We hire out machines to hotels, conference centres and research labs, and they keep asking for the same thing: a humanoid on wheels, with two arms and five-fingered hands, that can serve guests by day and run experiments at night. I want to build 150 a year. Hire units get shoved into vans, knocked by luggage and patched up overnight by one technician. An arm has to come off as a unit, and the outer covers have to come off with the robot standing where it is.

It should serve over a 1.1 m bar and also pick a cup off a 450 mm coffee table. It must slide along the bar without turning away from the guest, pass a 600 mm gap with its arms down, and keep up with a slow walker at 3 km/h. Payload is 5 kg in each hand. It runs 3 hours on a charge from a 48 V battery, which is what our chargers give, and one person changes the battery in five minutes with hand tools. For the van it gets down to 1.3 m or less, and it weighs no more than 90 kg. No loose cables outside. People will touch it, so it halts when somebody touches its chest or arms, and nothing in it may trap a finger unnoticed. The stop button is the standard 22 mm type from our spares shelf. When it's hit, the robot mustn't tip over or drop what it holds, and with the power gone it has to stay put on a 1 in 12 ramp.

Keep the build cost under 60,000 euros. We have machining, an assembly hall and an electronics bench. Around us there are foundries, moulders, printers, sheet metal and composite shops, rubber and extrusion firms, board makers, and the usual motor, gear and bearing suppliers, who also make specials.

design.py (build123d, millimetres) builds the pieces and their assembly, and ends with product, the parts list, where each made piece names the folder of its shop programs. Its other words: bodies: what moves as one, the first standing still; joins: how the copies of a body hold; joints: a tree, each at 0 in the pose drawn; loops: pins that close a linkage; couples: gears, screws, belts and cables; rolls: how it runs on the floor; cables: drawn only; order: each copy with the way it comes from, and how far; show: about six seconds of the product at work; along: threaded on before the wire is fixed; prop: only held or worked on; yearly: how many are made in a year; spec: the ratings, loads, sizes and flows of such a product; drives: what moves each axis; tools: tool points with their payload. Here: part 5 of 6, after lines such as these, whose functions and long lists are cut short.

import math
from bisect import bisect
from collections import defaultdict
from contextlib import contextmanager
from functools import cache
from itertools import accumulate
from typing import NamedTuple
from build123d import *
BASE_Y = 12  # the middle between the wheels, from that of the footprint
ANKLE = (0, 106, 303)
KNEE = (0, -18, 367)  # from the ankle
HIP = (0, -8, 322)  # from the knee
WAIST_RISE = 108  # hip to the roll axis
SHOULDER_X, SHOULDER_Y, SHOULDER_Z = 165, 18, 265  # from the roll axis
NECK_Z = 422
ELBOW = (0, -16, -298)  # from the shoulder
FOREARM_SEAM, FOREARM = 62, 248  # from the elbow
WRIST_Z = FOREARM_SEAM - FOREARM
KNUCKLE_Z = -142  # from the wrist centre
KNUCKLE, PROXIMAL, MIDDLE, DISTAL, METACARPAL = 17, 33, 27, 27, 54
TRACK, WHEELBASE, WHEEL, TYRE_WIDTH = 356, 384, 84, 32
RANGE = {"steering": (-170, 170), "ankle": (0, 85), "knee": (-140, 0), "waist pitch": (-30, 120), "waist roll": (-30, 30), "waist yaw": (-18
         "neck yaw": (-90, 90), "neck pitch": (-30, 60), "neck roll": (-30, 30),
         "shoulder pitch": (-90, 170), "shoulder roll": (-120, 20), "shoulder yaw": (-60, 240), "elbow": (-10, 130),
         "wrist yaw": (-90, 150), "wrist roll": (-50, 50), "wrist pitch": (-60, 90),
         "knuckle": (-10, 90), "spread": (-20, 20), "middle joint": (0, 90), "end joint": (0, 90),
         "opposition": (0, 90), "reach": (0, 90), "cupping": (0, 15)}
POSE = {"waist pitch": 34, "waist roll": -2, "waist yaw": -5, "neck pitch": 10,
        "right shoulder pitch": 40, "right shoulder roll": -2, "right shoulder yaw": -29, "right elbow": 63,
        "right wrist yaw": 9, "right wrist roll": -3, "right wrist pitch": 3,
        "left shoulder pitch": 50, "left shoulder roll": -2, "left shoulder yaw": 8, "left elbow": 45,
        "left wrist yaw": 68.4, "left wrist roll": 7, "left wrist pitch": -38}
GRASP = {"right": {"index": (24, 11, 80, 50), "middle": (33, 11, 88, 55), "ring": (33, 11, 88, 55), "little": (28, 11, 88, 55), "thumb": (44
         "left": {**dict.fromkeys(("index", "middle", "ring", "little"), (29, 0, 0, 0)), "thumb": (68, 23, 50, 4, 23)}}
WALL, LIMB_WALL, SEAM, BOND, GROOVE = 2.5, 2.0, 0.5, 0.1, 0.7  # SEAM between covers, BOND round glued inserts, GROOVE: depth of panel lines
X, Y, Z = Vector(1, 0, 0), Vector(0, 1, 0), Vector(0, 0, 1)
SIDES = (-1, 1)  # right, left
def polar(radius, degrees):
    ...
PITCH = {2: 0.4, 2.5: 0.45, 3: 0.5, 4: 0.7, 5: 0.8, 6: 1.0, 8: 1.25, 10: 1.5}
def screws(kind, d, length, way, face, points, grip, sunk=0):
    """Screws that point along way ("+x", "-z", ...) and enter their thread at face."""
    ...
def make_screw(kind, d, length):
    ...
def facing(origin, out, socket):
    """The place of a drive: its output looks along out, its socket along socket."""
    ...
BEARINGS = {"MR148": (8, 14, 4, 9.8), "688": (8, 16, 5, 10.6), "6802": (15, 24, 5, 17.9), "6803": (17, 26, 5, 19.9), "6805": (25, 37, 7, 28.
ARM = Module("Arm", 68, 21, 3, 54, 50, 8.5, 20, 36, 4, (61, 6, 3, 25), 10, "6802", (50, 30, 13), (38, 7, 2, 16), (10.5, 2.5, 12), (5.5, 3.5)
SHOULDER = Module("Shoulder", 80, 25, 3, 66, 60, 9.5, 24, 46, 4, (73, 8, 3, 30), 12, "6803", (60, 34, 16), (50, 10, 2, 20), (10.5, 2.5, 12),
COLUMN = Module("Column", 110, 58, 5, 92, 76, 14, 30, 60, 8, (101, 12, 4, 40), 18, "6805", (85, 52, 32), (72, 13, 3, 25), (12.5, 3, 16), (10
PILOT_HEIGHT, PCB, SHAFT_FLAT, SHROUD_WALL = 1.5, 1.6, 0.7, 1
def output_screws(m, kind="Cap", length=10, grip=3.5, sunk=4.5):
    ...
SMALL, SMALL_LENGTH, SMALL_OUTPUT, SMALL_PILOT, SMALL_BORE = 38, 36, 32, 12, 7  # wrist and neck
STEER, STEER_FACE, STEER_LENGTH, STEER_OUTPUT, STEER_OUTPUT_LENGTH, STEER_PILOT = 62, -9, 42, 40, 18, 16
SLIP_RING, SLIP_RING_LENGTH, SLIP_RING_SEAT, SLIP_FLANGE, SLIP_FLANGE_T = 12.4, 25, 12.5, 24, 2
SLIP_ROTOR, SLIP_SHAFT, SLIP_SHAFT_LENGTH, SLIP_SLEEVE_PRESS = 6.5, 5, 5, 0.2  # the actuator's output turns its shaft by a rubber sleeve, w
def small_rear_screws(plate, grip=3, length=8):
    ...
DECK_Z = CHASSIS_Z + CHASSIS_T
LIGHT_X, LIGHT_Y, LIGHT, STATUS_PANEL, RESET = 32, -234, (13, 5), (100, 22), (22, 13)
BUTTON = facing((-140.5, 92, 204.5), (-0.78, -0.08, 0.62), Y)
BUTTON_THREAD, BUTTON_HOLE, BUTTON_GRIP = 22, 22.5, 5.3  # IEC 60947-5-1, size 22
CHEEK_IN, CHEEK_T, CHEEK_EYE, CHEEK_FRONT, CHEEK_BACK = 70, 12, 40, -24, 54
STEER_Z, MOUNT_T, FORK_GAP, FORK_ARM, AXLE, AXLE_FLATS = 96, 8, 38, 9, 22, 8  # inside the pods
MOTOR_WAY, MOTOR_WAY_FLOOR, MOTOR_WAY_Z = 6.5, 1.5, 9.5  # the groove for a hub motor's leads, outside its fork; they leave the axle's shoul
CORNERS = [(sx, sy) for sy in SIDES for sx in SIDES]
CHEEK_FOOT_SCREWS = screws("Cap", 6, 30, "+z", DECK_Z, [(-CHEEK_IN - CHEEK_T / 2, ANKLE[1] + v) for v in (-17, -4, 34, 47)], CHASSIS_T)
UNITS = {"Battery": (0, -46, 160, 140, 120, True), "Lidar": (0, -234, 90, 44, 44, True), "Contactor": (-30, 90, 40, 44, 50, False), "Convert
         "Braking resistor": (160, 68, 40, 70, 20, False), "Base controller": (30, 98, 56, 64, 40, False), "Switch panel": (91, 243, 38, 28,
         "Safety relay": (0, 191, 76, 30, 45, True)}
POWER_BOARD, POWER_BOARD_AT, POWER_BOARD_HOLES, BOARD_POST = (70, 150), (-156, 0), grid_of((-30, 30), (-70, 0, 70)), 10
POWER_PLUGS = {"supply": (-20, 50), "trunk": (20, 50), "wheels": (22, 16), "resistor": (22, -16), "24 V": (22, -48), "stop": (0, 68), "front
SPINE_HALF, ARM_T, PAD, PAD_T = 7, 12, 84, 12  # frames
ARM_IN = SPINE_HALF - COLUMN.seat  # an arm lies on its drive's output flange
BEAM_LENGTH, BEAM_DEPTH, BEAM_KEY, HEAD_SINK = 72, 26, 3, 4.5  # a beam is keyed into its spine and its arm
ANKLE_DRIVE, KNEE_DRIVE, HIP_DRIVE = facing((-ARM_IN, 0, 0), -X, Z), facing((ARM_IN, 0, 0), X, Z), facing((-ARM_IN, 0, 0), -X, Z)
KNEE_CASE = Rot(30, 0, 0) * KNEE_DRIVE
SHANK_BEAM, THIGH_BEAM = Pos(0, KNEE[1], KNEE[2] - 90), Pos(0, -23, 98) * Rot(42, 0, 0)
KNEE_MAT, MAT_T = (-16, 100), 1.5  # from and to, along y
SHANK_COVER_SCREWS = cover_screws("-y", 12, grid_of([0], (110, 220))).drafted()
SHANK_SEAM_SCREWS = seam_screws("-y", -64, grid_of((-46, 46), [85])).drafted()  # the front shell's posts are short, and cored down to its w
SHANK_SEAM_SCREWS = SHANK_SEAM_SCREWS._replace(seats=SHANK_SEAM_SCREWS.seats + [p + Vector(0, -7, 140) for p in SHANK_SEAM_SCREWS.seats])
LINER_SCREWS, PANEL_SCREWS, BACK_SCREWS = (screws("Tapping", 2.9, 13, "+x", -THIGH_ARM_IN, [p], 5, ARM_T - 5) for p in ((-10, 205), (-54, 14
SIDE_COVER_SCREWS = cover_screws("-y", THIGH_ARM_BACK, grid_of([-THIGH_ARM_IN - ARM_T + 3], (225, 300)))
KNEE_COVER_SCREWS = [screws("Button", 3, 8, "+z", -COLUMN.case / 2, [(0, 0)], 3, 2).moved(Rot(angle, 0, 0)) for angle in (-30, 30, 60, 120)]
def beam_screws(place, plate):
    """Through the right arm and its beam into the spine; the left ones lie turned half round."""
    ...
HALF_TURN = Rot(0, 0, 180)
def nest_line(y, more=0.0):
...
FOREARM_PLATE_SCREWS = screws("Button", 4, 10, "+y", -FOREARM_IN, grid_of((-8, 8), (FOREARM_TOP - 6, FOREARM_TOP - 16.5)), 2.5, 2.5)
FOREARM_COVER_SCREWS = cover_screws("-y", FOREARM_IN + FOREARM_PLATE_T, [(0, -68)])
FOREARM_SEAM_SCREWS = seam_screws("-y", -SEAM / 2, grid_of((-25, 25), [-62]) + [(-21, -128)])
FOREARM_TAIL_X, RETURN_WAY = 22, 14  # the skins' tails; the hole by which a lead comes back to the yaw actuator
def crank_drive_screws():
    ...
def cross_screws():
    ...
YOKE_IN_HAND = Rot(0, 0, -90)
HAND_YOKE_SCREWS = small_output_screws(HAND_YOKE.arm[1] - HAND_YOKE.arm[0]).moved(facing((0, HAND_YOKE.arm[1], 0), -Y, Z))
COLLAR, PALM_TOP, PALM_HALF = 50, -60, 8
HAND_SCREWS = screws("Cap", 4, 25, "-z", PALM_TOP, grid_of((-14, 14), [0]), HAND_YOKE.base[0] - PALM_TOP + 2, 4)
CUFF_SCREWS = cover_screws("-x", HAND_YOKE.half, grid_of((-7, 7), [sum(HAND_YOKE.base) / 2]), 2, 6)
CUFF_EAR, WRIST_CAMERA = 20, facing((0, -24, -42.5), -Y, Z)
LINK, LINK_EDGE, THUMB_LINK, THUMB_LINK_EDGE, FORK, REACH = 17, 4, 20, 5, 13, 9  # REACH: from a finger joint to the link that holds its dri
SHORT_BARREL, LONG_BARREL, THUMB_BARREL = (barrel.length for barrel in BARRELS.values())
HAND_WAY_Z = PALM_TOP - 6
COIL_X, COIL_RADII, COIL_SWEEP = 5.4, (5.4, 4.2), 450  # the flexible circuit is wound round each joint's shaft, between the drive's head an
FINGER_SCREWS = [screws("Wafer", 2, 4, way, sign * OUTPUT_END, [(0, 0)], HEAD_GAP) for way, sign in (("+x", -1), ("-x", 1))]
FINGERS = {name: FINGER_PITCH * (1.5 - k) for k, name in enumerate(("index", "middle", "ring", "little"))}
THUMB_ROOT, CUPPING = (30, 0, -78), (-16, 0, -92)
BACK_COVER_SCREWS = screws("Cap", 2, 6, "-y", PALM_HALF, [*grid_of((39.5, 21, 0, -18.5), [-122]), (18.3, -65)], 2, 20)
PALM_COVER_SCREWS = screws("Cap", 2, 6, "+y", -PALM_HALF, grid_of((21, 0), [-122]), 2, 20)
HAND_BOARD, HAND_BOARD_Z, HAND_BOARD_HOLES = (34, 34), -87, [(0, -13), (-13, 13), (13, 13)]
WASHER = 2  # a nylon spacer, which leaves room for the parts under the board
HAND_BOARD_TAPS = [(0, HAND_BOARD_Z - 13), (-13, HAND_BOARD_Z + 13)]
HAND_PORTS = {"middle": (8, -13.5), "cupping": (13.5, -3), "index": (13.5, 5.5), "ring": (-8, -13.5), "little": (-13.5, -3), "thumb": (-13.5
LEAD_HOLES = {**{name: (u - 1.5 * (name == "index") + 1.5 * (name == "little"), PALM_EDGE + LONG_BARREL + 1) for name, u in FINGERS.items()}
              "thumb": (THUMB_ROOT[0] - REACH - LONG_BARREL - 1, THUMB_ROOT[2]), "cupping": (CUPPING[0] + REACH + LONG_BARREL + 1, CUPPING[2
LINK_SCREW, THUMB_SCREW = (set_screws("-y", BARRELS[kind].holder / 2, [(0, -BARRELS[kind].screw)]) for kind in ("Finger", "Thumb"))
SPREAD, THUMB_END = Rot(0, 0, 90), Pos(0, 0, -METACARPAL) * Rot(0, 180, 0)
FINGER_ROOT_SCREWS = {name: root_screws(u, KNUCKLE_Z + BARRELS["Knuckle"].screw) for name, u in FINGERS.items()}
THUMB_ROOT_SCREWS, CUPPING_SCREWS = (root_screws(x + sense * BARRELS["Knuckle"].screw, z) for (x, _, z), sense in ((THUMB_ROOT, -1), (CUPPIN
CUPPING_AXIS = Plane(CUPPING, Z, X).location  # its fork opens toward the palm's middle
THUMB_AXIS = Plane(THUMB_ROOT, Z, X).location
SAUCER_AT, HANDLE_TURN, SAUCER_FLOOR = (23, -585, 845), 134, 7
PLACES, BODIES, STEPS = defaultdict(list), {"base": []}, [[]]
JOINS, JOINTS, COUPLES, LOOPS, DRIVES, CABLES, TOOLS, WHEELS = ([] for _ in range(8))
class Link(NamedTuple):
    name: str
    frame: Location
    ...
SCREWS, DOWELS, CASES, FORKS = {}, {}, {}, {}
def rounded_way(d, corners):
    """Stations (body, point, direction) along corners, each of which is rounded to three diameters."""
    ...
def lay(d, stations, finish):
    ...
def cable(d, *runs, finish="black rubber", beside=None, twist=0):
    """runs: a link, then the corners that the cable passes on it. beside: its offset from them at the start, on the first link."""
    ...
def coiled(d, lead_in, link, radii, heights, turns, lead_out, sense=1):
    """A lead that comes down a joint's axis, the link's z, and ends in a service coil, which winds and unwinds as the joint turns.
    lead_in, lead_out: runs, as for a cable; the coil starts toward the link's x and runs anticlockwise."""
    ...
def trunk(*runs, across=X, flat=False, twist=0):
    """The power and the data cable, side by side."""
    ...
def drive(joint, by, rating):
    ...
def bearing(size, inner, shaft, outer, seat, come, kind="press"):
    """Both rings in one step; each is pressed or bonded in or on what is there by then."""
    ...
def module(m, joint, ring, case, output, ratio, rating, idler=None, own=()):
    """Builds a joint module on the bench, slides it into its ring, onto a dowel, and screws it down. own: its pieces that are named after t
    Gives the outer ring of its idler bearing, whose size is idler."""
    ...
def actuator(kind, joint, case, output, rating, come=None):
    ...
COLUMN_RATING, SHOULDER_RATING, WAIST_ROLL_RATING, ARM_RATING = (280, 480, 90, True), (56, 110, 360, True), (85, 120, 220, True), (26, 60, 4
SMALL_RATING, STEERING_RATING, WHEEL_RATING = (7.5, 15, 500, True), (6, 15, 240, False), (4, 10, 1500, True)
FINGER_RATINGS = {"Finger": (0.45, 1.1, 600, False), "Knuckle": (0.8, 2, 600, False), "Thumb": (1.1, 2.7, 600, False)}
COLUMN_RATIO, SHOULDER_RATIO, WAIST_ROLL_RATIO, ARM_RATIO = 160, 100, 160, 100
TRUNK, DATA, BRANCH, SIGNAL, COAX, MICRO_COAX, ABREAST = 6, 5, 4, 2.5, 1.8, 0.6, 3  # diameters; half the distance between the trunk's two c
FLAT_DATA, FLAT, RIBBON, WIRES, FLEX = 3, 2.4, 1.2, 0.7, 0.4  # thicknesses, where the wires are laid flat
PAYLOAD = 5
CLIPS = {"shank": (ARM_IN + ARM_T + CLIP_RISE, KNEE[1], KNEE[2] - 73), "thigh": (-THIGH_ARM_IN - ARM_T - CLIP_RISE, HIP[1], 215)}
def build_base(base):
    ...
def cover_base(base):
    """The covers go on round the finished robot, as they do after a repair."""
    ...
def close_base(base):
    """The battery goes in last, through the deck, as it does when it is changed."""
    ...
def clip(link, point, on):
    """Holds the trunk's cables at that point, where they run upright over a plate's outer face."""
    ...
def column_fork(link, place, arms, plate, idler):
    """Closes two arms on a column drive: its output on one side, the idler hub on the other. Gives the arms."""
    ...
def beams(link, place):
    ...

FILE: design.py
def build_column(base):
    ankle = base.at(Pos(ANKLE))
    shank = ankle.hinge("ankle", "shank", X, RANGE["ankle"])
    knee = shank.at(Pos(KNEE))
    thigh = knee.hinge("knee", "thigh", X, RANGE["knee"])
    hip = thigh.at(Pos(HIP))
    waist = hip.hinge("waist pitch", "waist", X, RANGE["waist pitch"])
    with base.group("shank", Z, 260):
        idler = module(COLUMN, "ankle", shank.put("Shank spine"), shank.at(ANKLE_DRIVE), ankle.at(ANKLE_DRIVE), COLUMN_RATIO, COLUMN_RATING, COLUMN.bearing)
        column_fork(ankle, ANKLE_DRIVE, [("Ankle cheek", ankle, -X), ("Ankle cheek", ankle.at(Pos(2 * CHEEK_IN + CHEEK_T, 0, 0)), X)], CHEEK_T + HEAD_SINK, idler)
    base.fasten(CHEEK_FOOT_SCREWS, CHEEK_FOOT_SCREWS.mirrored())
    beams(shank, SHANK_BEAM)
    with thigh.group("knee", Z):
        idler = module(COLUMN, "knee", thigh.put("Thigh spine"), thigh.at(KNEE_CASE), knee.at(KNEE_DRIVE), COLUMN_RATIO, COLUMN_RATING, COLUMN.bearing)
        thigh.put("Front knee drum", -Z)
        thigh.put("Rear knee drum", Y)
        thigh.fasten(*KNEE_COVER_SCREWS)
    arms = column_fork(knee, KNEE_DRIVE, [("Shank arm", knee.at(turn), -X) for turn in (Location(), HALF_TURN)], ARM_T, idler)
    shank.fasten(beam_screws(SHANK_BEAM, ARM_T), beam_screws(SHANK_BEAM * HALF_TURN, ARM_T))
    clip(shank, CLIPS["shank"], arms[1])
    beams(thigh, THIGH_BEAM)
    roll = waist.at(Pos(0, 0, WAIST_RISE))
    yoke = roll.hinge("waist roll", "waist yoke", Y, RANGE["waist roll"])
    with thigh.group("waist", Z, 200):
        cross = waist.put("Waist cross")
        idler = module(COLUMN, "waist pitch", cross, waist.at(HIP_DRIVE), hip.at(HIP_DRIVE), COLUMN_RATIO, COLUMN_RATING, COLUMN.bearing)
        roll_idler = module(SHOULDER, "waist roll", cross, waist.at(WAIST_ROLL_DRIVE), yoke.at(UPSIDE_DOWN * ROLL_DRIVE), WAIST_ROLL_RATIO, WAIST_ROLL_RATING, WAIST_FORK.bearing, ("reducer", "lid"))
        for turn in (Location(), HALF_TURN):
            waist.at(turn).put("Waist cover", -Y)
            waist.at(turn).fasten(WAIST_COVER_SCREWS)
        thigh.put("Thigh liner", -Z, travel=220)
    arms = column_fork(hip, HIP_DRIVE, [("Right thigh arm", thigh, -X), ("Left thigh arm", thigh, X)], ARM_T + PAD_T, idler)
    thigh.fasten(beam_screws(THIGH_BEAM, ARM_T + PAD_T), beam_screws(THIGH_BEAM * HALF_TURN, ARM_T + PAD_T), LINER_SCREWS, LINER_SCREWS.mirrored())
    clip(thigh, CLIPS["thigh"], arms[0])
    panel = thigh.put("Thigh back panel", Vector(0, *polar(1, 19)), travel=180)
    thigh.put("Knee mat", Y, (panel, "glue"))
    thigh.put("Thigh front panel", -Y)
    thigh.fasten(BACK_SCREWS, BACK_SCREWS.mirrored(), PANEL_SCREWS, PANEL_SCREWS.mirrored())
    shank.put("Shank rear shell", Y)
    shank.fasten(SHANK_COVER_SCREWS)
    shank.put("Shank front shell", -Y)
    shank.fasten(SHANK_SEAM_SCREWS)
    for name, side in zip(("Right", "Left"), SIDES):
        with thigh.group(name.lower() + " thigh cover", X * side, 100):
            thigh.put(name + " knee flap", X * side, (thigh.put(name + " thigh cover"), "glue"), travel=40)
        thigh.fasten(SIDE_COVER_SCREWS if side < 0 else SIDE_COVER_SCREWS.mirrored())
    return shank, thigh, waist, yoke, roll_idler


def close_yoke(link, y, arm, pattern, cheek, idler):
    link.fasten(pattern)
    link.pin(cheek_dowel(y), arm)
    link.put(cheek, Y, (idler, "press"), travel=30)
    link.fasten(cheek_screws(y))


def build_chest(yoke, idler):
    chest = yoke.hinge("waist yaw", "chest", Z, RANGE["waist yaw"])
    fork = yoke.at(UPSIDE_DOWN)
    with fork.group("waist yoke", -Y):
        module(SHOULDER, "waist yaw", chest.put("Waist block"), chest.at(WAIST_YAW_CASE), yoke.at(WAIST_YAW_DRIVE), SHOULDER_RATIO, SHOULDER_RATING, own=["driver"])
        seat = WAIST_YAW_DRIVE * Pos(0, 0, -DISH_STEP - BEARINGS[SLEWING_RING][2])
        ring = bearing(SLEWING_RING, chest.at(seat), CASES["waist yaw"][2], yoke.at(seat), None, Z, "glue")[1]
        arm = fork.put("Waist yoke", Z, (ring, "glue"))
        fork.fasten(WAIST_YAW_SCREWS)
    close_yoke(fork, WAIST_FORK, arm, WAIST_ROLL_SCREWS, "Waist yoke cheek", idler)
    with chest.group("chest front", -Y):
        chest.put("Chest front plate")
        chest.put("Belly camera", -Y)
        chest.fasten(BELLY_SCREWS)
        chest.put("Chest hub", Y)
        chest.fasten(CHEST_HUB_SCREWS)
    neck = chest.at(Pos(0, 0, NECK_Z)).hinge("neck yaw", "neck", Z, RANGE["neck yaw"])
    with chest.group("neck drive", Z):
        chest.put("Neck block")
        actuator("Small actuator", "neck yaw", chest.at(NECK_YAW_DRIVE), neck.at(Pos(0, 0, -NECK_DROP)), SMALL_RATING, Z)
        chest.at(NECK_YAW_DRIVE).fasten(small_rear_screws(NECK_BLOCK_T))
    chest.fasten(frame_screws("waist"), frame_screws("neck"))
    with chest.group("chest back", Y):
        chest.put("Chest back plate")
        chest.put("Computer", -Y)
        chest.fasten(COMPUTER_SCREWS)
    chest.fasten(frame_screws("waist", back=True), frame_screws("neck", back=True))
    return chest, neck


def build_head(chest, neck):
    gimbal = neck.at(Pos(0, NOD_Y, 0)).hinge("neck pitch", "neck gimbal", X, RANGE["neck pitch"]).at(Pos(0, -NOD_Y, 0))
    head = gimbal.hinge("neck roll", "head", Y, RANGE["neck roll"])
    neck.put("Neck post", Z)
    neck.fasten(NECK_POST_SCREWS)
    actuator("Small actuator", "neck pitch", neck.at(NECK_PITCH_DRIVE), gimbal.at(NECK_PITCH_DRIVE), SMALL_RATING, Z)
    neck.fasten(small_rear_screws(BRACKET_T).moved(NECK_PITCH_DRIVE))
    collar = chest.put("Neck sleeve", Z, travel=160)
    close_chest(chest, collar)
    with head.group("head frame", [X * -3, Z * 100]):
        gimbal.put("Neck gimbal")
        actuator("Small actuator", "neck roll", head.at(NECK_ROLL_DRIVE), gimbal.at(NECK_ROLL_DRIVE), SMALL_RATING, -Z)
        gimbal.fasten(foot_screws().moved(NECK_ROLL_DRIVE))
        head.put("Head plate", -Y)
        head.fasten(head_plate_screws())
        head.put("Stereo camera", -Y)
        head.fasten(CAMERA_SCREWS)
    gimbal.fasten(foot_screws().moved(NECK_PITCH_DRIVE))
    with head.group("face", -Y):
        shell = head.put("Head shell")
        head.put("Chin", -Z, (shell, "glue"))
        visor = head.put("Visor", -Y, (shell, "glue"))
        head.put("Eye plate", -Y, (visor, "glue"))
    head.fasten(FACE_SCREWS)
    head.at(HEAD_SPLIT).step([head.add("Head cap")], Y)
    head.fasten(HEAD_SEAM_SCREWS.moved(HEAD_SPLIT))
    return head


def fit_drive(kind, joint, case, output, into_fork=False):
    """Slides a finger drive into its link, or with its output's flats into a fork."""
    parts = [case.add(kind + " drive case"), output.add(kind + " drive output")]
    if into_fork:
        output.step(parts, -Z, 40)
    else:
        case.step(parts, Z, 40)
    drive(joint, parts, FINGER_RATINGS[kind])


def coil(fork, case, start):
    """The stations of a flexible circuit that is wound inward round a joint's shaft, from an angle in the fork to the side of the drive's head. The fork's root lies toward +z."""
    up = (fork.frame.inverse() * case.frame * Pos(Z)).position
    sweep, (outer, inner), stations = COIL_SWEEP - math.degrees(math.atan2(up.Y, up.Z)), COIL_RADII, []
    for k in range(7):
        (z, y), radius = polar(1, start - sweep * k / 6), outer + (inner - outer) * k / 6
        stations.append(((fork if k < 6 else case).name, Vector(fork.point(COIL_X - 0.4 * (k == 6), radius * y, radius * z)), Vector(fork.way(Vector(0, -z, y)))))
    return stations


def wire_link(fork, case, length):
    """From the end of a link's own drive to the next one."""
    way = [(fork.name, Vector(fork.point(COIL_X - 0.1, y, z))) for y, z in ((3.1 * FLEX, length - REACH - SHORT_BARREL), (3.1 * FLEX, COIL_RADII[0]), (0, COIL_RADII[0]))]
    lay(FLEX, [s for s in rounded_way(FLEX, way) if s[2].dot(Vector(fork.way(Z))) < -0.5] + coil(fork, case, 0), "orange plastic")


def wire_knuckle(knuckle, first, second):
    """Out of one coil, through the web and into the other."""
    near, far = coil(knuckle.at(Rot(180, 0, 0)), first, -90), coil(knuckle.at(Pos(0, 0, -KNUCKLE) * SPREAD), second, -90)
    lay(FLEX, [(name, point, -way) for name, point, way in near[::-1]] + far, "orange plastic")


def digit(name, side, root, angles, links, first="Knuckle"):
    """A knuckle with its two axes and the links beyond it, built from the tip inward."""
    knuckle = root.hinge(name + " knuckle", name + " knuckle", -X, RANGE["knuckle"], angles[0])
    fork = knuckle.at(Pos(0, 0, -KNUCKLE))
    chain = [(name + " spread", fork.at(SPREAD), fork.hinge(name + " spread", name + " proximal", Y * -side, RANGE["spread"], angles[1]), SPREAD)]
    for (joint, child), length, angle in zip((("middle joint", "middle"), ("end joint", "distal"))[-links:], (PROXIMAL, MIDDLE), angles[2:]):
        fork = chain[-1][2].at(Pos(0, 0, -length))
        chain.append((f"{name} {joint}", fork, fork.hinge(f"{name} {joint}", f"{name} {child}", -X, RANGE[joint], angle), Location()))
        wire_link(fork, chain[-1][2], length)
    pieces = ["Proximal link", "Middle link"][:links] + ["Distal link"]
    later = None
    for piece, (joint, fork, link, turn) in zip(pieces[::-1], chain[::-1]):
        copy = link.put(piece, later and Z, travel=40)
        if later:
            later.fasten(*FINGER_SCREWS)
        else:
            link.put("Fingertip sensor", -Z, (copy, "glue"), travel=30)
        fit_drive("Finger", joint, link.at(turn), fork)
        link.at(turn).fasten(LINK_SCREW)
        later = fork
    link.put("Finger cover", Y, (copy, "glue"), travel=20)
    knuckle.put("Knuckle", Z, travel=40)
    later.fasten(*FINGER_SCREWS)
    fit_drive(first, name + " knuckle", root.at(Rot(180, 0, 0)), knuckle.at(Rot(180, 0, 0)), True)
    knuckle.fasten(*FINGER_SCREWS)
    wire_knuckle(knuckle, root.at(Rot(180, 0, 0)), chain[0][2].at(SPREAD))


def build_thumb(hand, side, palm):
    name, angles = hand + " thumb", GRASP[hand]["thumb"]
    root = palm.at(THUMB_AXIS * Rot(180, 0, 0) * Rot(0, 0, 90 - 90 * side))
    base = root.hinge(name + " opposition", name + " base", -X, RANGE["opposition"], angles[0])
    fork = base.at(Pos(0, 0, -KNUCKLE) * Rot(0, 0, -90 * side))
    link = fork.hinge(name + " reach", name + " metacarpal", -X, RANGE["reach"], angles[1])
    with root.group(name, -Z, 60):
        digit(name, side, link.at(Pos(0, 0, -METACARPAL)), angles[2:], 1, "Thumb")
        bar = link.put("Thumb link", Z, travel=40)
        link.at(THUMB_END).fasten(THUMB_SCREW)
        link.put("Thumb shell", Y, (bar, "glue"), travel=30)
        fit_drive("Thumb", name + " reach", link, fork)
        link.fasten(THUMB_SCREW)
        base.put("Knuckle", Z, travel=40)
        fork.fasten(*FINGER_SCREWS)
        fit_drive("Knuckle", name + " opposition", root.at(Rot(180, 0, 0)), base.at(Rot(180, 0, 0)), True)
        base.fasten(*FINGER_SCREWS)
    palm.fasten(*THUMB_ROOT_SCREWS)
    wire_knuckle(base, root.at(Rot(180, 0, 0)), link.at(Rot(0, 0, 90 + 90 * side)))
    cable(FLEX, (link, (0, 0, -REACH - THUMB_BARREL), (0, 0, REACH + THUMB_BARREL - METACARPAL)), finish="orange plastic")


def wire_hand(side, palm, little):
    """Four wires from the end of each drive in the palm, through its back, to a plug on the hand's board."""
    over, bend, edge = side * (PALM_HALF + WASHER + PCB + 0.7), 2.3, HAND_BOARD[0] / 2 + 3
    for name, (u, z) in LEAD_HOLES.items():
        way = Z if name in FINGERS else -X if name == "thumb" else X
        start, (x, v) = Vector(u, 0, z) - way, HAND_PORTS[name]
        port, rise = Vector(x, over, HAND_BOARD_Z + v), start + way * bend
        if name == "thumb":
            between = [rise - Y * over, (-2.5, -over, HAND_WAY_Z), (-2.5, over, HAND_WAY_Z), (6 - edge, over, HAND_WAY_Z - 1), (-edge, over, HAND_WAY_Z - 8), (-edge, over, port.Z)]
        else:
            between = [rise + Y * over, *[(math.copysign(edge + 3, x), over, port.Z)] * (name in ("index", "little"))]
        cable(WIRES, (little if name == "little" else palm, start, rise, between[0]), (palm, *between[1:], port), finish="orange plastic")

def build_hand(hand, side, wrist):
    """The right palm is the left one with its other face inward."""
    palm = wrist.at(YOKE_IN_HAND)
    palmar = Rot(0, 0, 90 - 90 * side)
    frame = palm.put("Palm")
    little = palm.at(Pos(CUPPING)).hinge(hand + " cupping", hand + " little metacarpal", Z * side, RANGE["cupping"]).at(Pos(-Vector(CUPPING)))
    with palm.group(hand + " little metacarpal", -X, 60):
        little.put("Little finger link")
        fit_drive("Knuckle", hand + " cupping", palm.at(CUPPING_AXIS * Rot(180, 0, 0)), little.at(CUPPING_AXIS * Rot(180, 0, 0)), True)
        little.at(CUPPING_AXIS).fasten(*FINGER_SCREWS)
    palm.fasten(*CUPPING_SCREWS)
    for name, u in FINGERS.items():
        holder = little if name == "little" else palm
        root = holder.at(Pos(u, 0, KNUCKLE_Z) * palmar)
        with root.group(f"{hand} {name} finger", -Z, 60):
            digit(f"{hand} {name}", side, root, GRASP[hand][name], 2)
        holder.fasten(*FINGER_ROOT_SCREWS[name])
    build_thumb(hand, side, palm)
    palm.step([palm.at(Pos(u, side * PALM_HALF, z) * Rot(-90 * side, 0, 0)).add("Board washer") for u, z in HAND_BOARD_TAPS], Y * side, 20)
    board = palm.at(Pos(0, side * (PALM_HALF + WASHER), HAND_BOARD_Z) * Rot(-90 * side, 0, 0) * Rot(0, 0, 90 + 90 * side))
    board.put("Hand board", Z)
    palm.fasten(screws("Cap", 2, 8, "-y" if side > 0 else "+y", side * PALM_HALF, HAND_BOARD_TAPS, PCB + WASHER))
    for piece, pattern, come in (("hand back", BACK_COVER_SCREWS, Y), ("palm cover", PALM_COVER_SCREWS, -Y)):
        palm.put(f"{hand.title()} {piece}", [come * side * 8, Z * 5 - X * 90] if come == -Y else come * side, travel=30)
        palm.fasten(pattern if side > 0 else pattern.mirrored().moved(HALF_TURN))
    palm.put("Wrist collar", Z)
    arm = palm.put("Hand yoke", Z)
    palm.fasten(HAND_SCREWS)
    wire_hand(side, palm, little)
    TOOLS.append({"on": frame, "at": palm.point(0, -25 * side, -115), "payload_kg": PAYLOAD})
    return palm, arm


def wire_forearm(side, forearm, cross, palm):
    """The bus passes from actuator to actuator, with a loop for the wrist's roll, and through the last one's bore into the hand."""
    r, y, (low, high) = SMALL / 2, FOREARM_IN - SMALL_LENGTH / 2, HAND_YOKE.base
    cable(RIBBON, (forearm, (0, y, CRANK_Z + r), (0, y, -66), (0, RETURN_WAY, -60), (0, RETURN_WAY, FOREARM_TOP)))
    for side_y, reach in ((-1, 35.5), (1, 33.4)):
        cable(WIRES, (forearm, (FOREARM_TAIL_X, side_y * reach, CRANK_Z), (FOREARM_TAIL_X, y + side_y * 5, CRANK_Z), (r, y + side_y * 5, CRANK_Z)), finish="orange plastic")
    cable(RIBBON, (forearm, (0, y, CRANK_Z - r), (0, y, -121), (20, y, -121), (20, y, -130), (-10, y, -130), (-10, y, -139), (0, 0, -139)), (cross, (0, 0, 30), (0, 0, r)))
    slot, board = HAND_YOKE.arm[0] + 2, side * (PALM_HALF + WASHER + PCB + 1)
    cable(RIBBON, (palm, (0, 0, 0), (0, slot, 0), (0, slot, low + 2), (0, 0, low + 2), (0, 0, HAND_WAY_Z), (0, board, HAND_WAY_Z), (0, board, HAND_BOARD_Z + 13)))
    cable(MICRO_COAX, (palm, (23.5, 0, high - 1.2), (23.5, 0, high + 0.7), (0, -9, high + 0.7), (0, slot + 2, high + 0.7), (0, slot + 2, -2.2), (0, -8, -2.2)), finish="blue plastic")


def lined(link, hand, shell, film, come, travel):
    """A cover that comes with its tactile skin."""
    with link.group(f"{hand} {shell.lower()}", come, travel):
        link.put(film, come, (link.put(shell), "glue"), travel=60)


def build_forearm(hand, side, forearm):
    """Roll actuator, two plates, and the wrist's cross, which a crank and two rods roll."""
    angle = POSE[hand + " wrist roll"]
    centre, crank_axis = forearm.at(Pos(0, 0, WRIST_Z)), forearm.at(Pos(0, 0, CRANK_Z))
    cross = centre.hinge(hand + " wrist roll", hand + " wrist cross", Y, RANGE["wrist roll"])
    crank = crank_axis.hinge(hand + " wrist crank", hand + " wrist crank", Y, angle=angle)
    rods = {x: crank.at(Pos(x, 0, 0)).hinge(f"{hand} {name} wrist rod", f"{hand} {name} wrist rod", Y, angle=-angle) for name, x in (("first", CRANK), ("second", -CRANK))}
    LOOPS.extend({"between": [link.name, cross.name], "at": cross.point(x, -CROSS_HALF - 1.5, 0), "axis": cross.way(Y)} for x, link in rods.items())
    wrist = cross.hinge(hand + " wrist pitch", hand + " hand", -X, RANGE["wrist pitch"])
    pin = lambda link, x, sign: link.at(Pos(x, sign * CROSS_HALF, 0) * Rot(-90 * sign, 0, 0))
    rear = forearm.put("Forearm plate", Y)
    forearm.fasten(FOREARM_PLATE_SCREWS.moved(HALF_TURN))
    actuator("Small actuator", hand + " wrist roll", crank_axis.at(WRIST_ROLL_DRIVE), crank.at(WRIST_ROLL_DRIVE), SMALL_RATING, Z)
    forearm.fasten(crank_drive_screws())
    with crank.group(hand + " crank with its pins", -Y, 100):
        arm = crank.put("Wrist crank")
        crank.step([pin(crank, x, -1).add("Rod pin", (arm, "press")) for x in rods], -Y, 30)
    crank.fasten(foot_screws().moved(WRIST_ROLL_DRIVE))
    with cross.group(hand + " wrist", -Y):
        cup_ = cross.put("Wrist cross")
        trunnions = [pin(cross, 0, sign).put("Trunnion", Z, (cup_, "press")) for sign in SIDES]
        cross.step([pin(cross, x, -1).add("Rod pin", (cup_, "press")) for x in rods], -Y, 30)
        actuator("Small actuator", hand + " wrist pitch", cross.at(WRIST_PITCH_DRIVE), wrist.at(WRIST_PITCH_DRIVE), SMALL_RATING, Z)
        cross.fasten(cross_screws())
        seat = Pos(HAND_YOKE.cheek[0], 0, 0) * Rot(0, 90, 0)
        idler = bearing(HAND_YOKE.bearing, cross.at(seat), cup_, wrist.at(seat), None, Z)[1]
        seats = [Pos(0, sign * FOREARM_IN, 0) * Rot(-90 * sign, 0, 0) for sign in SIDES]
        rings = [bearing(WRIST_BEARING, cross.at(place), trunnion, centre.at(place), plate, Z)[1] for place, trunnion, plate in zip(seats, trunnions, (None, rear))]
    forearm.step([link.add("Wrist rod") for link in rods.values()], -Y)
    forearm.at(HALF_TURN).put("Forearm plate", Y, (rings[0], "press"))
    forearm.fasten(FOREARM_PLATE_SCREWS)
    lined(forearm, hand, "Forearm rear shell", "Forearm rear skin", Y, 60)
    forearm.fasten(FOREARM_COVER_SCREWS)
    lined(forearm, hand, "Forearm front shell", "Forearm front skin", -Y, 60)
    forearm.fasten(FOREARM_SEAM_SCREWS)
    with wrist.group(hand + " hand", -X, 60):
        palm, arm = build_hand(hand, side, wrist)
    close_yoke(palm, HAND_YOKE, arm, HAND_YOKE_SCREWS, "Hand yoke cheek", idler)
    half = wrist.put("Cuff A", -X, travel=40)
    wrist.at(WRIST_CAMERA).put("Wrist camera", Z, (half, "glue"), travel=30)
    wrist.put("Cuff B", X, travel=40)
    palm.fasten(CUFF_SCREWS.moved(HALF_TURN))
    wire_forearm(side, forearm, cross, palm)


def build_arm(hand, side, chest):
    """Both arms have the same pieces but for the cups and the hands' covers: the right shoulder is the left one turned half round."""
    outward = Rot(0, 0, 90 - 90 * side)
    centre = chest.at(Pos(side * SHOULDER_X, SHOULDER_Y, SHOULDER_Z))
    shoulder = centre.hinge(hand + " shoulder pitch", hand + " shoulder", -X, RANGE["shoulder pitch"])
    yoke = shoulder.hinge(hand + " shoulder roll", hand + " shoulder yoke", Y * side, RANGE["shoulder roll"])
    upper = yoke.hinge(hand + " shoulder yaw", hand + " upper arm", Z * side, RANGE["shoulder yaw"])
    elbow_axis = upper.at(Pos(ELBOW))
    elbow = elbow_axis.hinge(hand + " elbow", hand + " elbow", -X, RANGE["elbow"])
    seam = elbow.at(Pos(0, 0, -FOREARM_SEAM))
    forearm = seam.hinge(hand + " wrist yaw", hand + " forearm", Z * side, RANGE["wrist yaw"])
    shoulder, yoke = shoulder.at(outward), yoke.at(outward)
    pitch_case = centre.at(outward * facing(PITCH_OUTPUT.position, X, Y * -side))
    ring = chest.at(Pos((side < 0) * (SHOULDER_BLOCK_T - 2 * SHOULDER_BLOCK_X), 0, 0)).put("Shoulder block")
    module(SHOULDER, hand + " shoulder pitch", ring, pitch_case, shoulder.at(PITCH_OUTPUT), SHOULDER_RATIO, SHOULDER_RATING, own=["driver"])
    ring = shoulder.put("Shoulder bracket", X)
    shoulder.fasten(PITCH_SCREWS)
    roll_idler = module(SHOULDER, hand + " shoulder roll", ring, shoulder.at(SHOULDER_ROLL_DRIVE), yoke.at(ROLL_DRIVE), SHOULDER_RATIO, SHOULDER_RATING, SHOULDER.bearing)
    shoulder.put("Upper shoulder cap", Z)
    shoulder.put("Lower shoulder cap", -Z, travel=70)
    shoulder.fasten(CAP_SCREWS, CAP_SEAM_SCREWS)
    with yoke.group(hand + " shoulder yoke", -Y, 60):
        arm_block = upper.put("Arm block")
        module(ARM, hand + " shoulder yaw", arm_block, upper.at(YAW_DRIVE), yoke.at(YAW_DRIVE), ARM_RATIO, ARM_RATING, own=["driver"])
        arm = yoke.put("Yoke", Z)
        yoke.fasten(YAW_SCREWS)
    close_yoke(yoke, BIG_YOKE, arm, ROLL_SCREWS, "Yoke cheek", roll_idler)
    fork = yoke.at(outward)
    fork.put(f"{hand.title()} rear cup", Y, travel=60)
    fork.put(f"{hand.title()} front cup", -Y, travel=60)
    fork.fasten(CUP_SCREWS, CUP_SEAM_SCREWS)
    with upper.group(hand + " elbow", -Z, 60):
        collar = forearm.put("Forearm block")
        actuator("Small actuator", hand + " wrist yaw", forearm.at(WRIST_YAW_DRIVE), seam.at(WRIST_YAW_DRIVE), SMALL_RATING, Z)
        forearm.at(WRIST_YAW_DRIVE).fasten(small_rear_screws(FOREARM_BLOCK_T))
        ring = bearing(YAW_BEARING, forearm.at(Pos(0, 0, YAW_BEARING_Z)), collar, seam.at(Pos(0, 0, YAW_BEARING_Z)), None, Z, "glue")[1]
        seam.put("Wrist yaw bell", Z, (ring, "glue"))
        with elbow.group(hand + " elbow bracket", Z, 100):
            bracket = elbow.put("Elbow bracket")
            seam.at(Pos(0, 0, 2.5)).put("Elbow bush", -Z, (bracket, "glue"), travel=20)
        elbow.fasten(ELBOW_FOOT_SCREWS)
        idler = module(ARM, hand + " elbow", bracket, elbow.at(ELBOW_DRIVE), elbow_axis.at(ELBOW_DRIVE), ARM_RATIO, ARM_RATING, ARM.bearing)
        elbow.put("Elbow rear cover", Y)
        elbow.put("Elbow front cover", -Y)
        elbow.fasten(ELBOW_COVER_SCREWS, ELBOW_SEAM_SCREWS)
        upper.put("Arm drive plate", -X)
        upper.fasten(ELBOW_SCREWS)
        upper.put("Arm tie", X)
        upper.put("Arm idler plate", X, (idler, "press"))
        upper.fasten(TIE_SCREWS, TIE_SCREWS.mirrored())
    for dowel in ARM_PLATE_DOWELS:
        upper.pin(dowel, arm_block, -1)
    upper.fasten(ARM_PLATE_SCREWS, ARM_PLATE_SCREWS.mirrored())
    for half, sign in (("A", -1), ("B", 1)):
        lined(upper, hand, "Upper arm shell " + half, "Upper arm skin " + half, X * sign, 45)
        upper.fasten(*(s if sign < 0 else s.mirrored() for s in ARM_COVER_SCREWS))
    wire_arm(hand, side, chest, shoulder, yoke, upper, elbow, forearm)
    build_forearm(hand, side, forearm)


def mount_arm(hand, side, chest):
    """An arm is built on the bench and slides in between the chest's plates."""
    with chest.group(hand + " arm", X * side, 100):
        build_arm(hand, side, chest)
    chest.fasten(frame_screws(hand), frame_screws(hand, back=True))


def close_chest(chest, collar):
    chest.put("Back shell", Y, (collar, "glue"))
    chest.fasten(CHEST_COVER_SCREWS)
    with chest.group("chest shell", -Y, 110):
        shell = chest.put("Chest shell")
        chest.put("Belly window", -Y, (shell, "glue"))
        chest.put("Chest skin", -Y, (shell, "glue"), travel=120)
        chest.step([chest.at(MICROPHONE_PLACE * Pos(x, 0, -GASKET_GAP)).add("Microphone gasket", (shell, "glue")) for x in MICROPHONES], Y, 30)
        chest.at(MICROPHONE_PLACE).put("Microphone board", Z)
        chest.at(MICROPHONE_PLACE).fasten(MICROPHONE_SCREWS)
    chest.fasten(CHEST_SEAM_SCREWS)


def serve(finger):
    BODIES["saucer"] = []
    tray = Link("saucer", Pos(SAUCER_AT) * Rot(0, 0, HANDLE_TURN))
    JOINTS.append({"name": "take the cup", "type": "slide", "on": finger, "moves": tray.name, "at": list(SAUCER_AT), "axis": [0, -1, 0], "range": [0, 200], "loose": True})
    with Link(tray.name, Location()).group("cup and saucer", -Y, 200):
        saucer = tray.put("Saucer")
        tray.at(Pos(0, 0, SAUCER_FLOOR)).put("Cup", Z, (saucer, "rests"))


def plug(joint, sense=1):
    """A run down a module's tube to its driver, whose own lead it is; sense -1 leads it out."""
    m, case, _ = CASES[joint]
    return (case, *[(0, 0, m.front), (0, 0, m.board + 4)][::sense])


def socket(joint, reach, sense=1):
    """A run from a module's driver through its lid, to that radius; sense -1 leads it in."""
    m, case, _ = CASES[joint]
    return (case, *[m.socket, (0, reach, m.socket.Z)][::sense])


def wire_base(base, shank):
    def top(name, u=0, v=0, rise=0):
        x, y, _, _, height, _ = UNITS[name]
        return x + u, y + v, DECK_Z + height + rise

    def board(name, rise=0):
        return POWER_BOARD_AT[0] + POWER_PLUGS[name][0], POWER_BOARD_AT[1] + POWER_PLUGS[name][1], DECK_Z + BOARD_POST + PCB + rise

    def arch(d, a, b, z, *between, **words):
        cable(d, (base, a, (*a[:2], z), *[(*p, z) for p in between], (*b[:2], z), b), **words)

    _, y, width, length, _, _ = UNITS["Battery"]
    back = y + length / 2
    for u, finish in ((13, "red plastic"), (5, "black plastic")):
        cable(TRUNK, (base, (UNITS["Contactor"][0] + u, back, 110), top("Contactor", u, -10, 28), top("Contactor", u, -10)), finish=finish)
    for side, finish in zip(SIDES, ("red plastic", "black plastic")):
        arch(DATA, top("Contactor", -12, -12), board("supply"), 104, (-62, 62), (-110, 62), finish=finish, beside=Vector(side * 2, side * 2, 0))
    cable(BRANCH, (base, (width / 2, -80, 80), top("Converter", 0, -32, 22), top("Converter", 0, -32)), finish="red plastic")
    cable(BRANCH, (base, top("Switch panel", 4), top("Switch panel", 4, 0, 24), (87, 175, 102), (87, 45, 102), (60, 45, 102), (60, back, 102)))
    arch(SIGNAL, top("Switch panel", -12), top("Base controller", 24, 28), 90, (60, 190), (60, 150))
    arch(BRANCH, top("Converter", -20, 20), board("24 V"), 134, (118, 36), (-118, 36))
    arch(BRANCH, board("resistor"), top("Braking resistor", 0, -20), 90, (-110, 52), (110, 52))
    arch(BRANCH, board("wheels"), top("Base controller", -20, -26), 124, (-110, 60))
    arch(SIGNAL, top("Lidar"), top("Base controller", -8, -26), 116, (100, -150), (100, 46))
    arch(SIGNAL, (0, -UNITS["Lidar"][1], top("Lidar")[2]), top("Base controller", -24, 26), 95)
    for side in SIDES:
        arch(SIGNAL, (side * LIGHT_X, LIGHT_Y, 155), top("Base controller", 12 + 6 * side, -26), 142, (side * 46, -150), (side * 97, -135), (side * 97, 44))

    # The stop: each contact of the button has its own lead to the safety relay.
    button = [(BUTTON * Pos(0, 0, z)).position for z in (-32, -44)]
    for side in SIDES:
        cable(SIGNAL, (base, *button, (-120, 130, 158), (-120, 196, 158), top("Safety relay", -20, 5, 78), top("Safety relay", -20, 5)), finish="yellow plastic", beside=Y * 3 * side)
    arch(SIGNAL, board("stop"), top("Safety relay", -32, -6), 86, (-110, 120), (-87, 140), (-87, 185))
    arch(SIGNAL, top("Safety relay", -12, -10), top("Contactor", 0, 12), 104, finish="yellow plastic")
    arch(SIGNAL, top("Safety relay", 14, -10), top("Base controller", -16, 29), 86, finish="yellow plastic")
    cable(SIGNAL, (base, (0, LIGHT_Y, 148), (0, LIGHT_Y, 130), (-40, -150, 128), (-90, -135, 120), (-87, 30, 96), (-87, 204, 96), top("Safety relay", -8, 12, 19), top("Safety relay", -8, 12)))

    # Each hub motor has two leads, which lie in a groove outside the fork: the phases, and encoder and brake.
    # They turn with the fork and end on the slip ring's rotor; two that stand still run on from its stator to the base controller.
    rotor, stator = STEER_Z + STEER_OUTPUT_LENGTH - SLIP_SHAFT_LENGTH, STEER_Z + STEER_LENGTH + SLIP_FLANGE_T
    groove = (FORK_GAP / 2 + FORK_ARM - 1.5, WHEEL / 2 + MOTOR_WAY_Z, STEER_Z - 8 + MOTOR_WAY_FLOOR + 1.5)
    for sx, sy in CORNERS:
        x, y, (out, low, high), end = sx * TRACK / 2, sy * WHEELBASE / 2, groove, top("Base controller", 14 * sx + 4, 14 * sy + 8)
        between = [(sx * 106, -150, 146), (sx * 106, 68, 114), (15 + sx * 45, 68, 114)] if sy < 0 else [(sx * 104, 184, 146), (sx * 57, 184, 132), (sx * 57, 140, 120)]
        for beside in (Y * 1.3 * side for side in SIDES):
            cable(FLAT, (FORKS[sx, sy], (FORK_GAP / 2, 0, low), (out, 0, low), (out, 0, high), (0, 0, high), (0, 0, rotor)), beside=beside)
            cable(FLAT, (base, (x, y, stator), (x, y, stator + 9), *between, (*end[:2], 108), end), beside=beside)
        if sx < 0:
            start = board("front steering" if sy < 0 else "rear steering")
            cable(BRANCH, (base, start, (*start[:2], 122), (x, y - sy * 55, 122), (x, y - sy * STEER / 2, 122)))
            cable(BRANCH, (base, *[(side * (TRACK / 2 - 29.4), y - sy * 10, 122) for side in SIDES]))

    # Data: the base controller ends the trunk's blue cable, and starts the bus of the steering actuators.
    x, y = TRACK / 2, WHEELBASE / 2 - STEER / 2
    cable(SIGNAL, (base, top("Base controller", 24, -28), top("Base controller", 24, -28, 10), (x - 6, 70, 82), (x - 6, 100, 122), (x - 6, y + 0.6, 122)), finish="blue plastic")
    cable(SIGNAL, (base, (x, y, 122), (x, -y, 122)), finish="blue plastic")
    slot, (_, y, z), tube = -CHEEK_IN - 8, ANKLE, [-ARM_IN - depth for depth in (COLUMN.front, COLUMN.board + 4)]
    way = lambda v: [(slot, y + v, 200), (slot, y + v, z), (tube[0], y + v, z)]
    end = lambda v: (shank, (tube[1], v, 0))
    cable(TRUNK, (base, board("trunk"), board("trunk", 75), (-92, y - ABREAST, 165), *way(-ABREAST)), end(-ABREAST))
    cable(DATA, (base, top("Base controller", -20, 11), top("Base controller", -20, 11, 78), (-55, y + ABREAST, 165), *way(ABREAST)), end(ABREAST), finish="blue plastic")


def wire_column(shank, thigh, waist):
    x, (y, z) = CLIPS["shank"][0], KNEE[1:]
    trunk(socket("ankle", 54), (shank, (59, y, 82), (62, y, 200), (x, y, 256), (x, y, 302), (78, y, 324), (78, y, z)), plug("knee"))
    x, (y, z) = CLIPS["thigh"][0], HIP[1:]
    trunk(socket("knee", 65), (thigh, (x, -32.5, 56), (x, y, 200), (x, y, 240), (-86, y, 275), (-86, y, z)), plug("waist pitch"), twist=40)
    trunk(socket("waist pitch", 51), (waist, (40, 9, 64), (44, 16, 79)), socket("waist roll", 39, -1), flat=True, twist=30)
    for side in SIDES:
        cable(WIRES, (thigh, (side * 109.7, 56, 80), (side * 105, 56, 80), (side * 105, *nest_line(34, -6)), (side * 101, *nest_line(32, -5)), (side * 101, *nest_line(28, -BOND - MAT_T))), finish="black rubber")
    cable(WIRES, (thigh, KNEE_MAT_LEAD, KNEE_MAT_LEAD - Y * 10, KNEE_MAT_LEAD + Vector(0, -22, -14)), (CASES["knee"][1], *[COLUMN.socket + Vector(9, reach, 0) for reach in (20, 0)]), finish="orange plastic")


def yoke_way(y):
    """From the roll drive down the yoke's arm and under its base."""
    slot, groove = y.arm[0] + 1.5 + (y.way[1] - 6) * 2, y.base[0] + 3.7 + (y.way[1] - 6)
    return (0, slot, 0), (0, slot, groove), (0, 0, groove)


def wire_arm(hand, side, chest, shoulder, yoke, upper, elbow, forearm):
    x, hub = side * (PITCH_DRIVE.position.X + SHOULDER.socket.Z), FRAME_FRONT + 8
    cable(DATA, (chest, (x, hub, CHEST_HUB[3])), socket(hand + " shoulder pitch", SHOULDER_Y - hub, -1))
    # The arm's loose wires pass right through the pitch drive, and a coil in the chest takes its range.
    inward = chest.at(facing((0, SHOULDER_Y, SHOULDER_Z), X * side, -Z))
    coiled(FLAT, [socket(hand + " shoulder roll", 42), (shoulder, (-47, 16, 0), (-52, 0, 0), (-SHOULDER_REACH, 0, 0))], inward, (18, 15), (16, 7), 3.625,
           [(chest, *[(side * 7, hub - 2, z) for z in (SHOULDER_Z + 15, CHEST_HUB[3])])], side)
    # The loose wires pass right through the yaw drive and hang in a loop below it: 280 of length take the twist.
    level, r = BIG_YOKE.base[0] + ARM.socket.Z, ARM.socket.Y
    cable(FLAT, plug(hand + " shoulder roll", -1), (yoke, *yoke_way(BIG_YOKE)), (upper, (0, 0, -198), (3, 28, -198), (3, 39, -150), (3, 39, level), (3, r, level)))
    _, y, z = ELBOW
    out = -ARM_BLOCK[0] - ARM_PLATE_T - 1.5
    cable(FLAT, (upper, (-3, r, level), (-3, 39, level), (-3, 39, -138), (-22, 5, -156), (out, 5, -180), (out, 5, -200), (out, y, -250), (out, y, z)), plug(hand + " elbow"))
    for sign in SIDES:
        cable(WIRES, (upper, *[(sign * UPPER_ARM_TAIL[0], y, UPPER_ARM_TAIL[1]) for y in (46.4, 38)], (sign * 5.5, 36, level - 2), (sign * 5.5, r, level - 2)), finish="orange plastic")
    # They pass right through the wrist's yaw actuator too, and two turns of a coil over the crank's actuator take its range.
    coiled(FLAT, [socket(hand + " elbow", 31), (elbow, (15, 0, -41), (5, 0, -47), (0, 0, -57), (0, 0, -FOREARM_SEAM - 5))], forearm.at(Rot(0, 0, -135)), (18, 16), (-67, -73), 2,
           [(forearm, (17, 12, -74), (17, 12, CRANK_Z + 8.5))])


def wire_chest(yoke, chest, neck, head):
    (half, depth, _, high), r, computer = CHEST_HUB, SMALL / 2, FRAME_BACK - COMPUTER[1]
    hub = FRAME_FRONT + depth / 2
    # The trunk's loose wires pass right through the yaw drive and over to the hub: 240 of length take the twist.
    trunk(plug("waist roll", -1), (yoke, *yoke_way(WAIST_FORK)), (chest, (0, 0, high + 22), (0, hub, high + 22), (0, hub, high)), across=(Rot(0, 0, 120) * Pos(X)).position, flat=True)
    cable(BRANCH, socket("waist yaw", 58), (chest, (58, hub, 175), (half, hub, 175)))
    for x, d, finish in ((-30, BRANCH, "black rubber"), (-20, DATA, "blue plastic")):
        cable(d, (chest, (x, FRAME_FRONT + depth, 190), (x, computer, 190)), finish=finish)
    cable(SIGNAL, (chest, (0, -52, 125), (0, -52, 150), (12, -36, 150), (12, computer, 150)))
    cable(WIRES, (chest, (0, -94.3, CHEST_TAIL[2]), (0, FRAME_FRONT, CHEST_TAIL[2])), finish="orange plastic")
    cable(SIGNAL, (chest, MICROPHONE_PLACE.position + Y * PCB, (0, -52, MICROPHONE_Z), (14, -52, 244), (14, 20, 244), (14, 20, COMPUTER[3])))
    cable(BRANCH, (chest, (-14, hub, high), (-14, hub, 240), (-1.1, 0, 266), (-1.1, 0, NECK_BLOCK_Z + 6)))
    y, z = polar(r, -60)  # the lead enters the pitch actuator from behind and below, clear of the bowed chin
    cable(BRANCH, (chest, (-1.1, 0, NECK_Z - NECK_DROP - 12)), (neck, (-1.1, 0, -NOD_Y * z / y), (-1.1, NOD_Y + y, z)))
    cable(SIGNAL, (neck, (4, NOD_Y, r), (4, NOD_Y, 66)), (head, (0, GIMBAL_Y - 13, 62), (0, GIMBAL_Y - 13, r)))
    cable(COAX, (chest, (2.2, 14, COMPUTER[3]), (2.2, 14, 246), (2.2, 0, 266), (2.2, 0, NECK_Z - NECK_DROP)), (neck, (2.2, 0, -70), (6, NOD_Y + 26, -24), (10, NOD_Y + 26, 30), (10, NOD_Y, 66)),
          (head, (8, GIMBAL_Y - 21, 62), (8, GIMBAL_Y - 23, EYE_Z), (8, HEAD_PLATE_Y - HEAD_PLATE_T, EYE_Z)), finish="blue plastic")


BASE = Link("base", Pos(0, BASE_Y, 0))
build_base(BASE)
SHANK, THIGH, WAIST, WAIST_YOKE, WAIST_IDLER = build_column(BASE)

CHEST, NECK = build_chest(WAIST_YOKE, WAIST_IDLER)
for hand_and_side in zip(("right", "left"), SIDES):
    mount_arm(*hand_and_side, CHEST)
HEAD = build_head(CHEST, NECK)
cover_base(BASE)
close_base(BASE)
serve("left middle middle")
wire_base(BASE, SHANK)
wire_column(SHANK, THIGH, WAIST)
wire_chest(WAIST_YOKE.at(UPSIDE_DOWN), CHEST, NECK, HEAD)


SHELL, DARK, HAND, FINGER = "#b5afa5 paint", "#262428 paint", "#77767b paint", "#8a898e paint"
SOFT_SHELL = "#b5afa5 plastic"
SAFETY_FLAP = "pressure-sensitive safety edge of soft rubber, made to shape, trips at 20 N, four-wire, 24 V 0.1 W"
SMALL_ACTUATOR = "hollow joint actuator 38 mm, strain wave 100:1, two encoders, spring-applied pin brake and EtherCAT driver, 48 V 100 W"
STEERING_ACTUATOR = "hollow steering actuator 62 mm, rear bore 12.5, planetary 36:1, encoder and driver, 48 V 60 W"
CAPSULE_SLIP_RING = "capsule slip ring 12.4 x 25 with flange, gold on gold, 18 ways of 2 A, 48 V"
HUB_MOTOR = "hub motor 84 mm with polyurethane tyre, encoder and 1 N m spring-applied brake, 48 V 100 W"
FINGER_DRIVE = "micro actuator 12 x 10, with a bevel and a cycloid last stage in a 12 mm head, angle sensor and driver on a single-wire bus, 24 V 5 W"
KNUCKLE_DRIVE = "micro actuator 12 x 25, with a bevel and a cycloid last stage in a 14 mm head, keyed neck, angle sensor and driver on a single-wire bus, 24 V 9 W"
THUMB_DRIVE = "micro actuator 16 x 17, with a bevel and a cycloid last stage in a 14 mm head, keyed neck, angle sensor and driver on a single-wire bus, 24 V 12 W"
FINGER_THREADS = [thread for s in FINGER_SCREWS for thread in s.threads()]
TACTILE_FILM = "tactile skin 0.8 mm, silicone on a force film, 0.1 to 20 N, formed to shape, with its own bus node, 24 V 0.3 W"
# Bearings outside the 6800 to 6805 range: name, grams of each ring
SPECIAL_BEARINGS = {"MR148": ("ball bearing MR148ZZ", 1), "6809": ("ball bearing 6809-2RS, 45 x 58 x 7", 20), "RA8008": ("crossed-roller ring RA8008, 80 x 96 x 8", 55)}
BOARD_POST_THREADS = [{"male": True, "d": 3, "pitch": 0.5, "from": [0, 0, 0], "to": [0, 0, -6]}, {"male": False, "d": 3, "pitch": 0.5, "from": [0, 0, BOARD_POST], "to": [0, 0, BOARD_POST - 7]}]
STANDARD = {"Cap": "ISO4762 M", "Button": "ISO7380 M", "Set": "ISO4026 M", "Tapping": "TAPPING "}


def made(name, material, finish):
    return {"folder": name.lower().replace(" ", "_"), "material": material, "finish": finish}


def bought(what, grams, finish, threads=()):
    return {"bought": what, "grams": grams, "finish": finish, **({"threads": threads} if threads else {})}


def button_thread(male, start, end):
    return [{"male": male, "d": BUTTON_THREAD, "pitch": 1, "from": [0, 0, start], "to": [0, 0, end]}]


def screw_piece(kind, d, length):
    if kind in STANDARD:
        return {"bought": f"{STANDARD[kind]}{d:g}x{length:g}"}
    return bought(f"wafer-head screw M{d}x{length}", 0.3, "steel", [{"male": True, "d": d, "pitch": PITCH[d], "from": [0, 0, 0], "to": [0, 0, -length]}])


def bearing_piece(size):
    return bought(*SPECIAL_BEARINGS[size], "steel") if size in SPECIAL_BEARINGS else {"bought": f"BEARING {size}"}


def servo_drive(m, amps, grams, more=""):
    plugs = "two sockets for plugs of {:g} x {:g}".format(*m.plug)
    return bought(f"round EtherCAT servo drive {m.brake[0]} mm{more}, 48 V {amps} A, with 25 A through bus, {plugs}, two read heads, brake output and safe torque off", grams, "green plastic")


def reducer_pieces(label, m, gear, ratio, grams):
    """grams: case, flexspline, wave generator."""
    reducer = f"hollow strain wave reducer, {gear}, {ratio}:1, {m.case} x {m.case_length}, with crossed-roller output bearing, input bearing and lip seals"
    return {label + " reducer case": bought(reducer, grams[0], "blackened steel" if m.neck else "steel"),
            label + " flexspline": bought(reducer, grams[1], "steel", output_screws(m).threads(m.output_length - 0.5)),
            label + " wave generator": bought(reducer, grams[2], "steel")}


def module_pieces(m, torque, watts, holding, grams):
    """torque, holding: N m of motor and brake. grams: stator, rotor, brake, driver."""
    motor = f"frameless brushless motor {m.stator[0]} x {m.stator[2]}, 48 V {watts} W, {torque} N m"
    brake = f"spring-applied brake {m.brake[0]} mm, {holding} N m, 24 V 4 W"
    pieces = {"stator": bought(motor, grams[0], "copper"), "rotor": bought(motor, grams[1], "blackened steel"),
              "lead bush": bought(f"nylon bush {m.bush} x {m.width + 1}", 0.1, "white plastic"),
              "brake": bought(brake, grams[2], "zinc steel"), "brake disc": bought(brake, grams[2] // 10, "blackened steel"),
              "motor encoder ring": bought(f"magnetic encoder ring, bore {m.journal}, 18 bit", 4, "blackened steel"),
              "output encoder ring": bought(f"magnetic encoder ring, bore {m.tube}, 19 bit", 2, "blackened steel"),
              "driver": servo_drive(m, watts // 20, grams[3])}
    return {f"{m.label} {name}": piece for name, piece in pieces.items()}


def steering(angle):
    return {joint["name"]: angle for joint in JOINTS if joint["name"].endswith("steering")}


def right_hand(opened):
    joints = {name: zip(("knuckle", "spread", "middle joint", "end joint"), GRASP["right"][name]) for name in FINGERS}
    joints["thumb"] = zip(("opposition", "reach"), (GRASP["right"]["thumb"][0] - 15, GRASP["right"]["thumb"][1] - 40))
    return {f"right {name} {joint}": -round(angle * opened) for name, angles in joints.items() for joint, angle in angles}


def left_arm(*angles):
    return dict(zip((f"left {joint}" for joint in ("shoulder pitch", "shoulder roll", "shoulder yaw", "elbow", "wrist yaw", "wrist roll", "wrist pitch")), angles))


def copies(name, piece):
    return [place * piece for place in PLACES[name]]


if __name__ == "__main__":
    assembly = Compound(children=[
        *copies("Button screw M3x10", make_screw("Button", 3, 10)),  # Button screw M3x10
        *copies("Button screw M3x12", make_screw("Button", 3, 12)),  # Button screw M3x12
        *copies("Button screw M3x30", make_screw("Button", 3, 30)),  # Button screw M3x30
        *copies("Button screw M3x6", make_screw("Button", 3, 6)),  # Button screw M3x6
        *copies("Button screw M3x8", make_screw("Button", 3, 8)),  # Button screw M3x8
        *copies("Button screw M4x10", make_screw("Button", 4, 10)),  # Button screw M4x10
        *copies("Button screw M4x12", make_screw("Button", 4, 12)),  # Button screw M4x12
        *copies("Button screw M4x8", make_screw("Button", 4, 8)),  # Button screw M4x8
        *copies("Button screw M5x12", make_screw("Button", 5, 12)),  # Button screw M5x12
        *copies("Button screw M5x16", make_screw("Button", 5, 16)),  # Button screw M5x16
        *copies("Button screw M6x12", make_screw("Button", 6, 12)),  # Button screw M6x12
        *copies("Button screw M6x16", make_screw("Button", 6, 16)),  # Button screw M6x16
        *copies("Button screw M8x16", make_screw("Button", 8, 16)),  # Button screw M8x16
        *copies("Button screw M8x20", make_screw("Button", 8, 20)),  # Button screw M8x20
        *copies("Button screw M8x30", make_screw("Button", 8, 30)),  # Button screw M8x30
        *copies("Cap screw M2.5x12", make_screw("Cap", 2.5, 12)),  # Cap screw M2.5x12
        *copies("Cap screw M2.5x6", make_screw("Cap", 2.5, 6)),  # Cap screw M2.5x6
        *copies("Cap screw M2x16", make_screw("Cap", 2, 16)),  # Cap screw M2x16
        *copies("Cap screw M2x20", make_screw("Cap", 2, 20)),  # Cap screw M2x20
        *copies("Cap screw M2x6", make_screw("Cap", 2, 6)),  # Cap screw M2x6
        *copies("Cap screw M2x8", make_screw("Cap", 2, 8)),  # Cap screw M2x8
        *copies("Cap screw M3x16", make_screw("Cap", 3, 16)),  # Cap screw M3x16
        *copies("Cap screw M3x25", make_screw("Cap", 3, 25)),  # Cap screw M3x25
        *copies("Cap screw M3x30", make_screw("Cap", 3, 30)),  # Cap screw M3x30
        *copies("Cap screw M3x6", make_screw("Cap", 3, 6)),  # Cap screw M3x6
        *copies("Cap screw M3x8", make_screw("Cap", 3, 8)),  # Cap screw M3x8
        *copies("Cap screw M4x10", make_screw("Cap", 4, 10)),  # Cap screw M4x10
        *copies("Cap screw M4x12", make_screw("Cap", 4, 12)),  # Cap screw M4x12
        *copies("Cap screw M4x16", make_screw("Cap", 4, 16)),  # Cap screw M4x16
        *copies("Cap screw M4x25", make_screw("Cap", 4, 25)),  # Cap screw M4x25
        *copies("Cap screw M4x40", make_screw("Cap", 4, 40)),  # Cap screw M4x40
        *copies("Cap screw M6x25", make_screw("Cap", 6, 25)),  # Cap screw M6x25
        *copies("Cap screw M6x30", make_screw("Cap", 6, 30)),  # Cap screw M6x30
        *copies("Cap screw M6x80", make_screw("Cap", 6, 80)),  # Cap screw M6x80
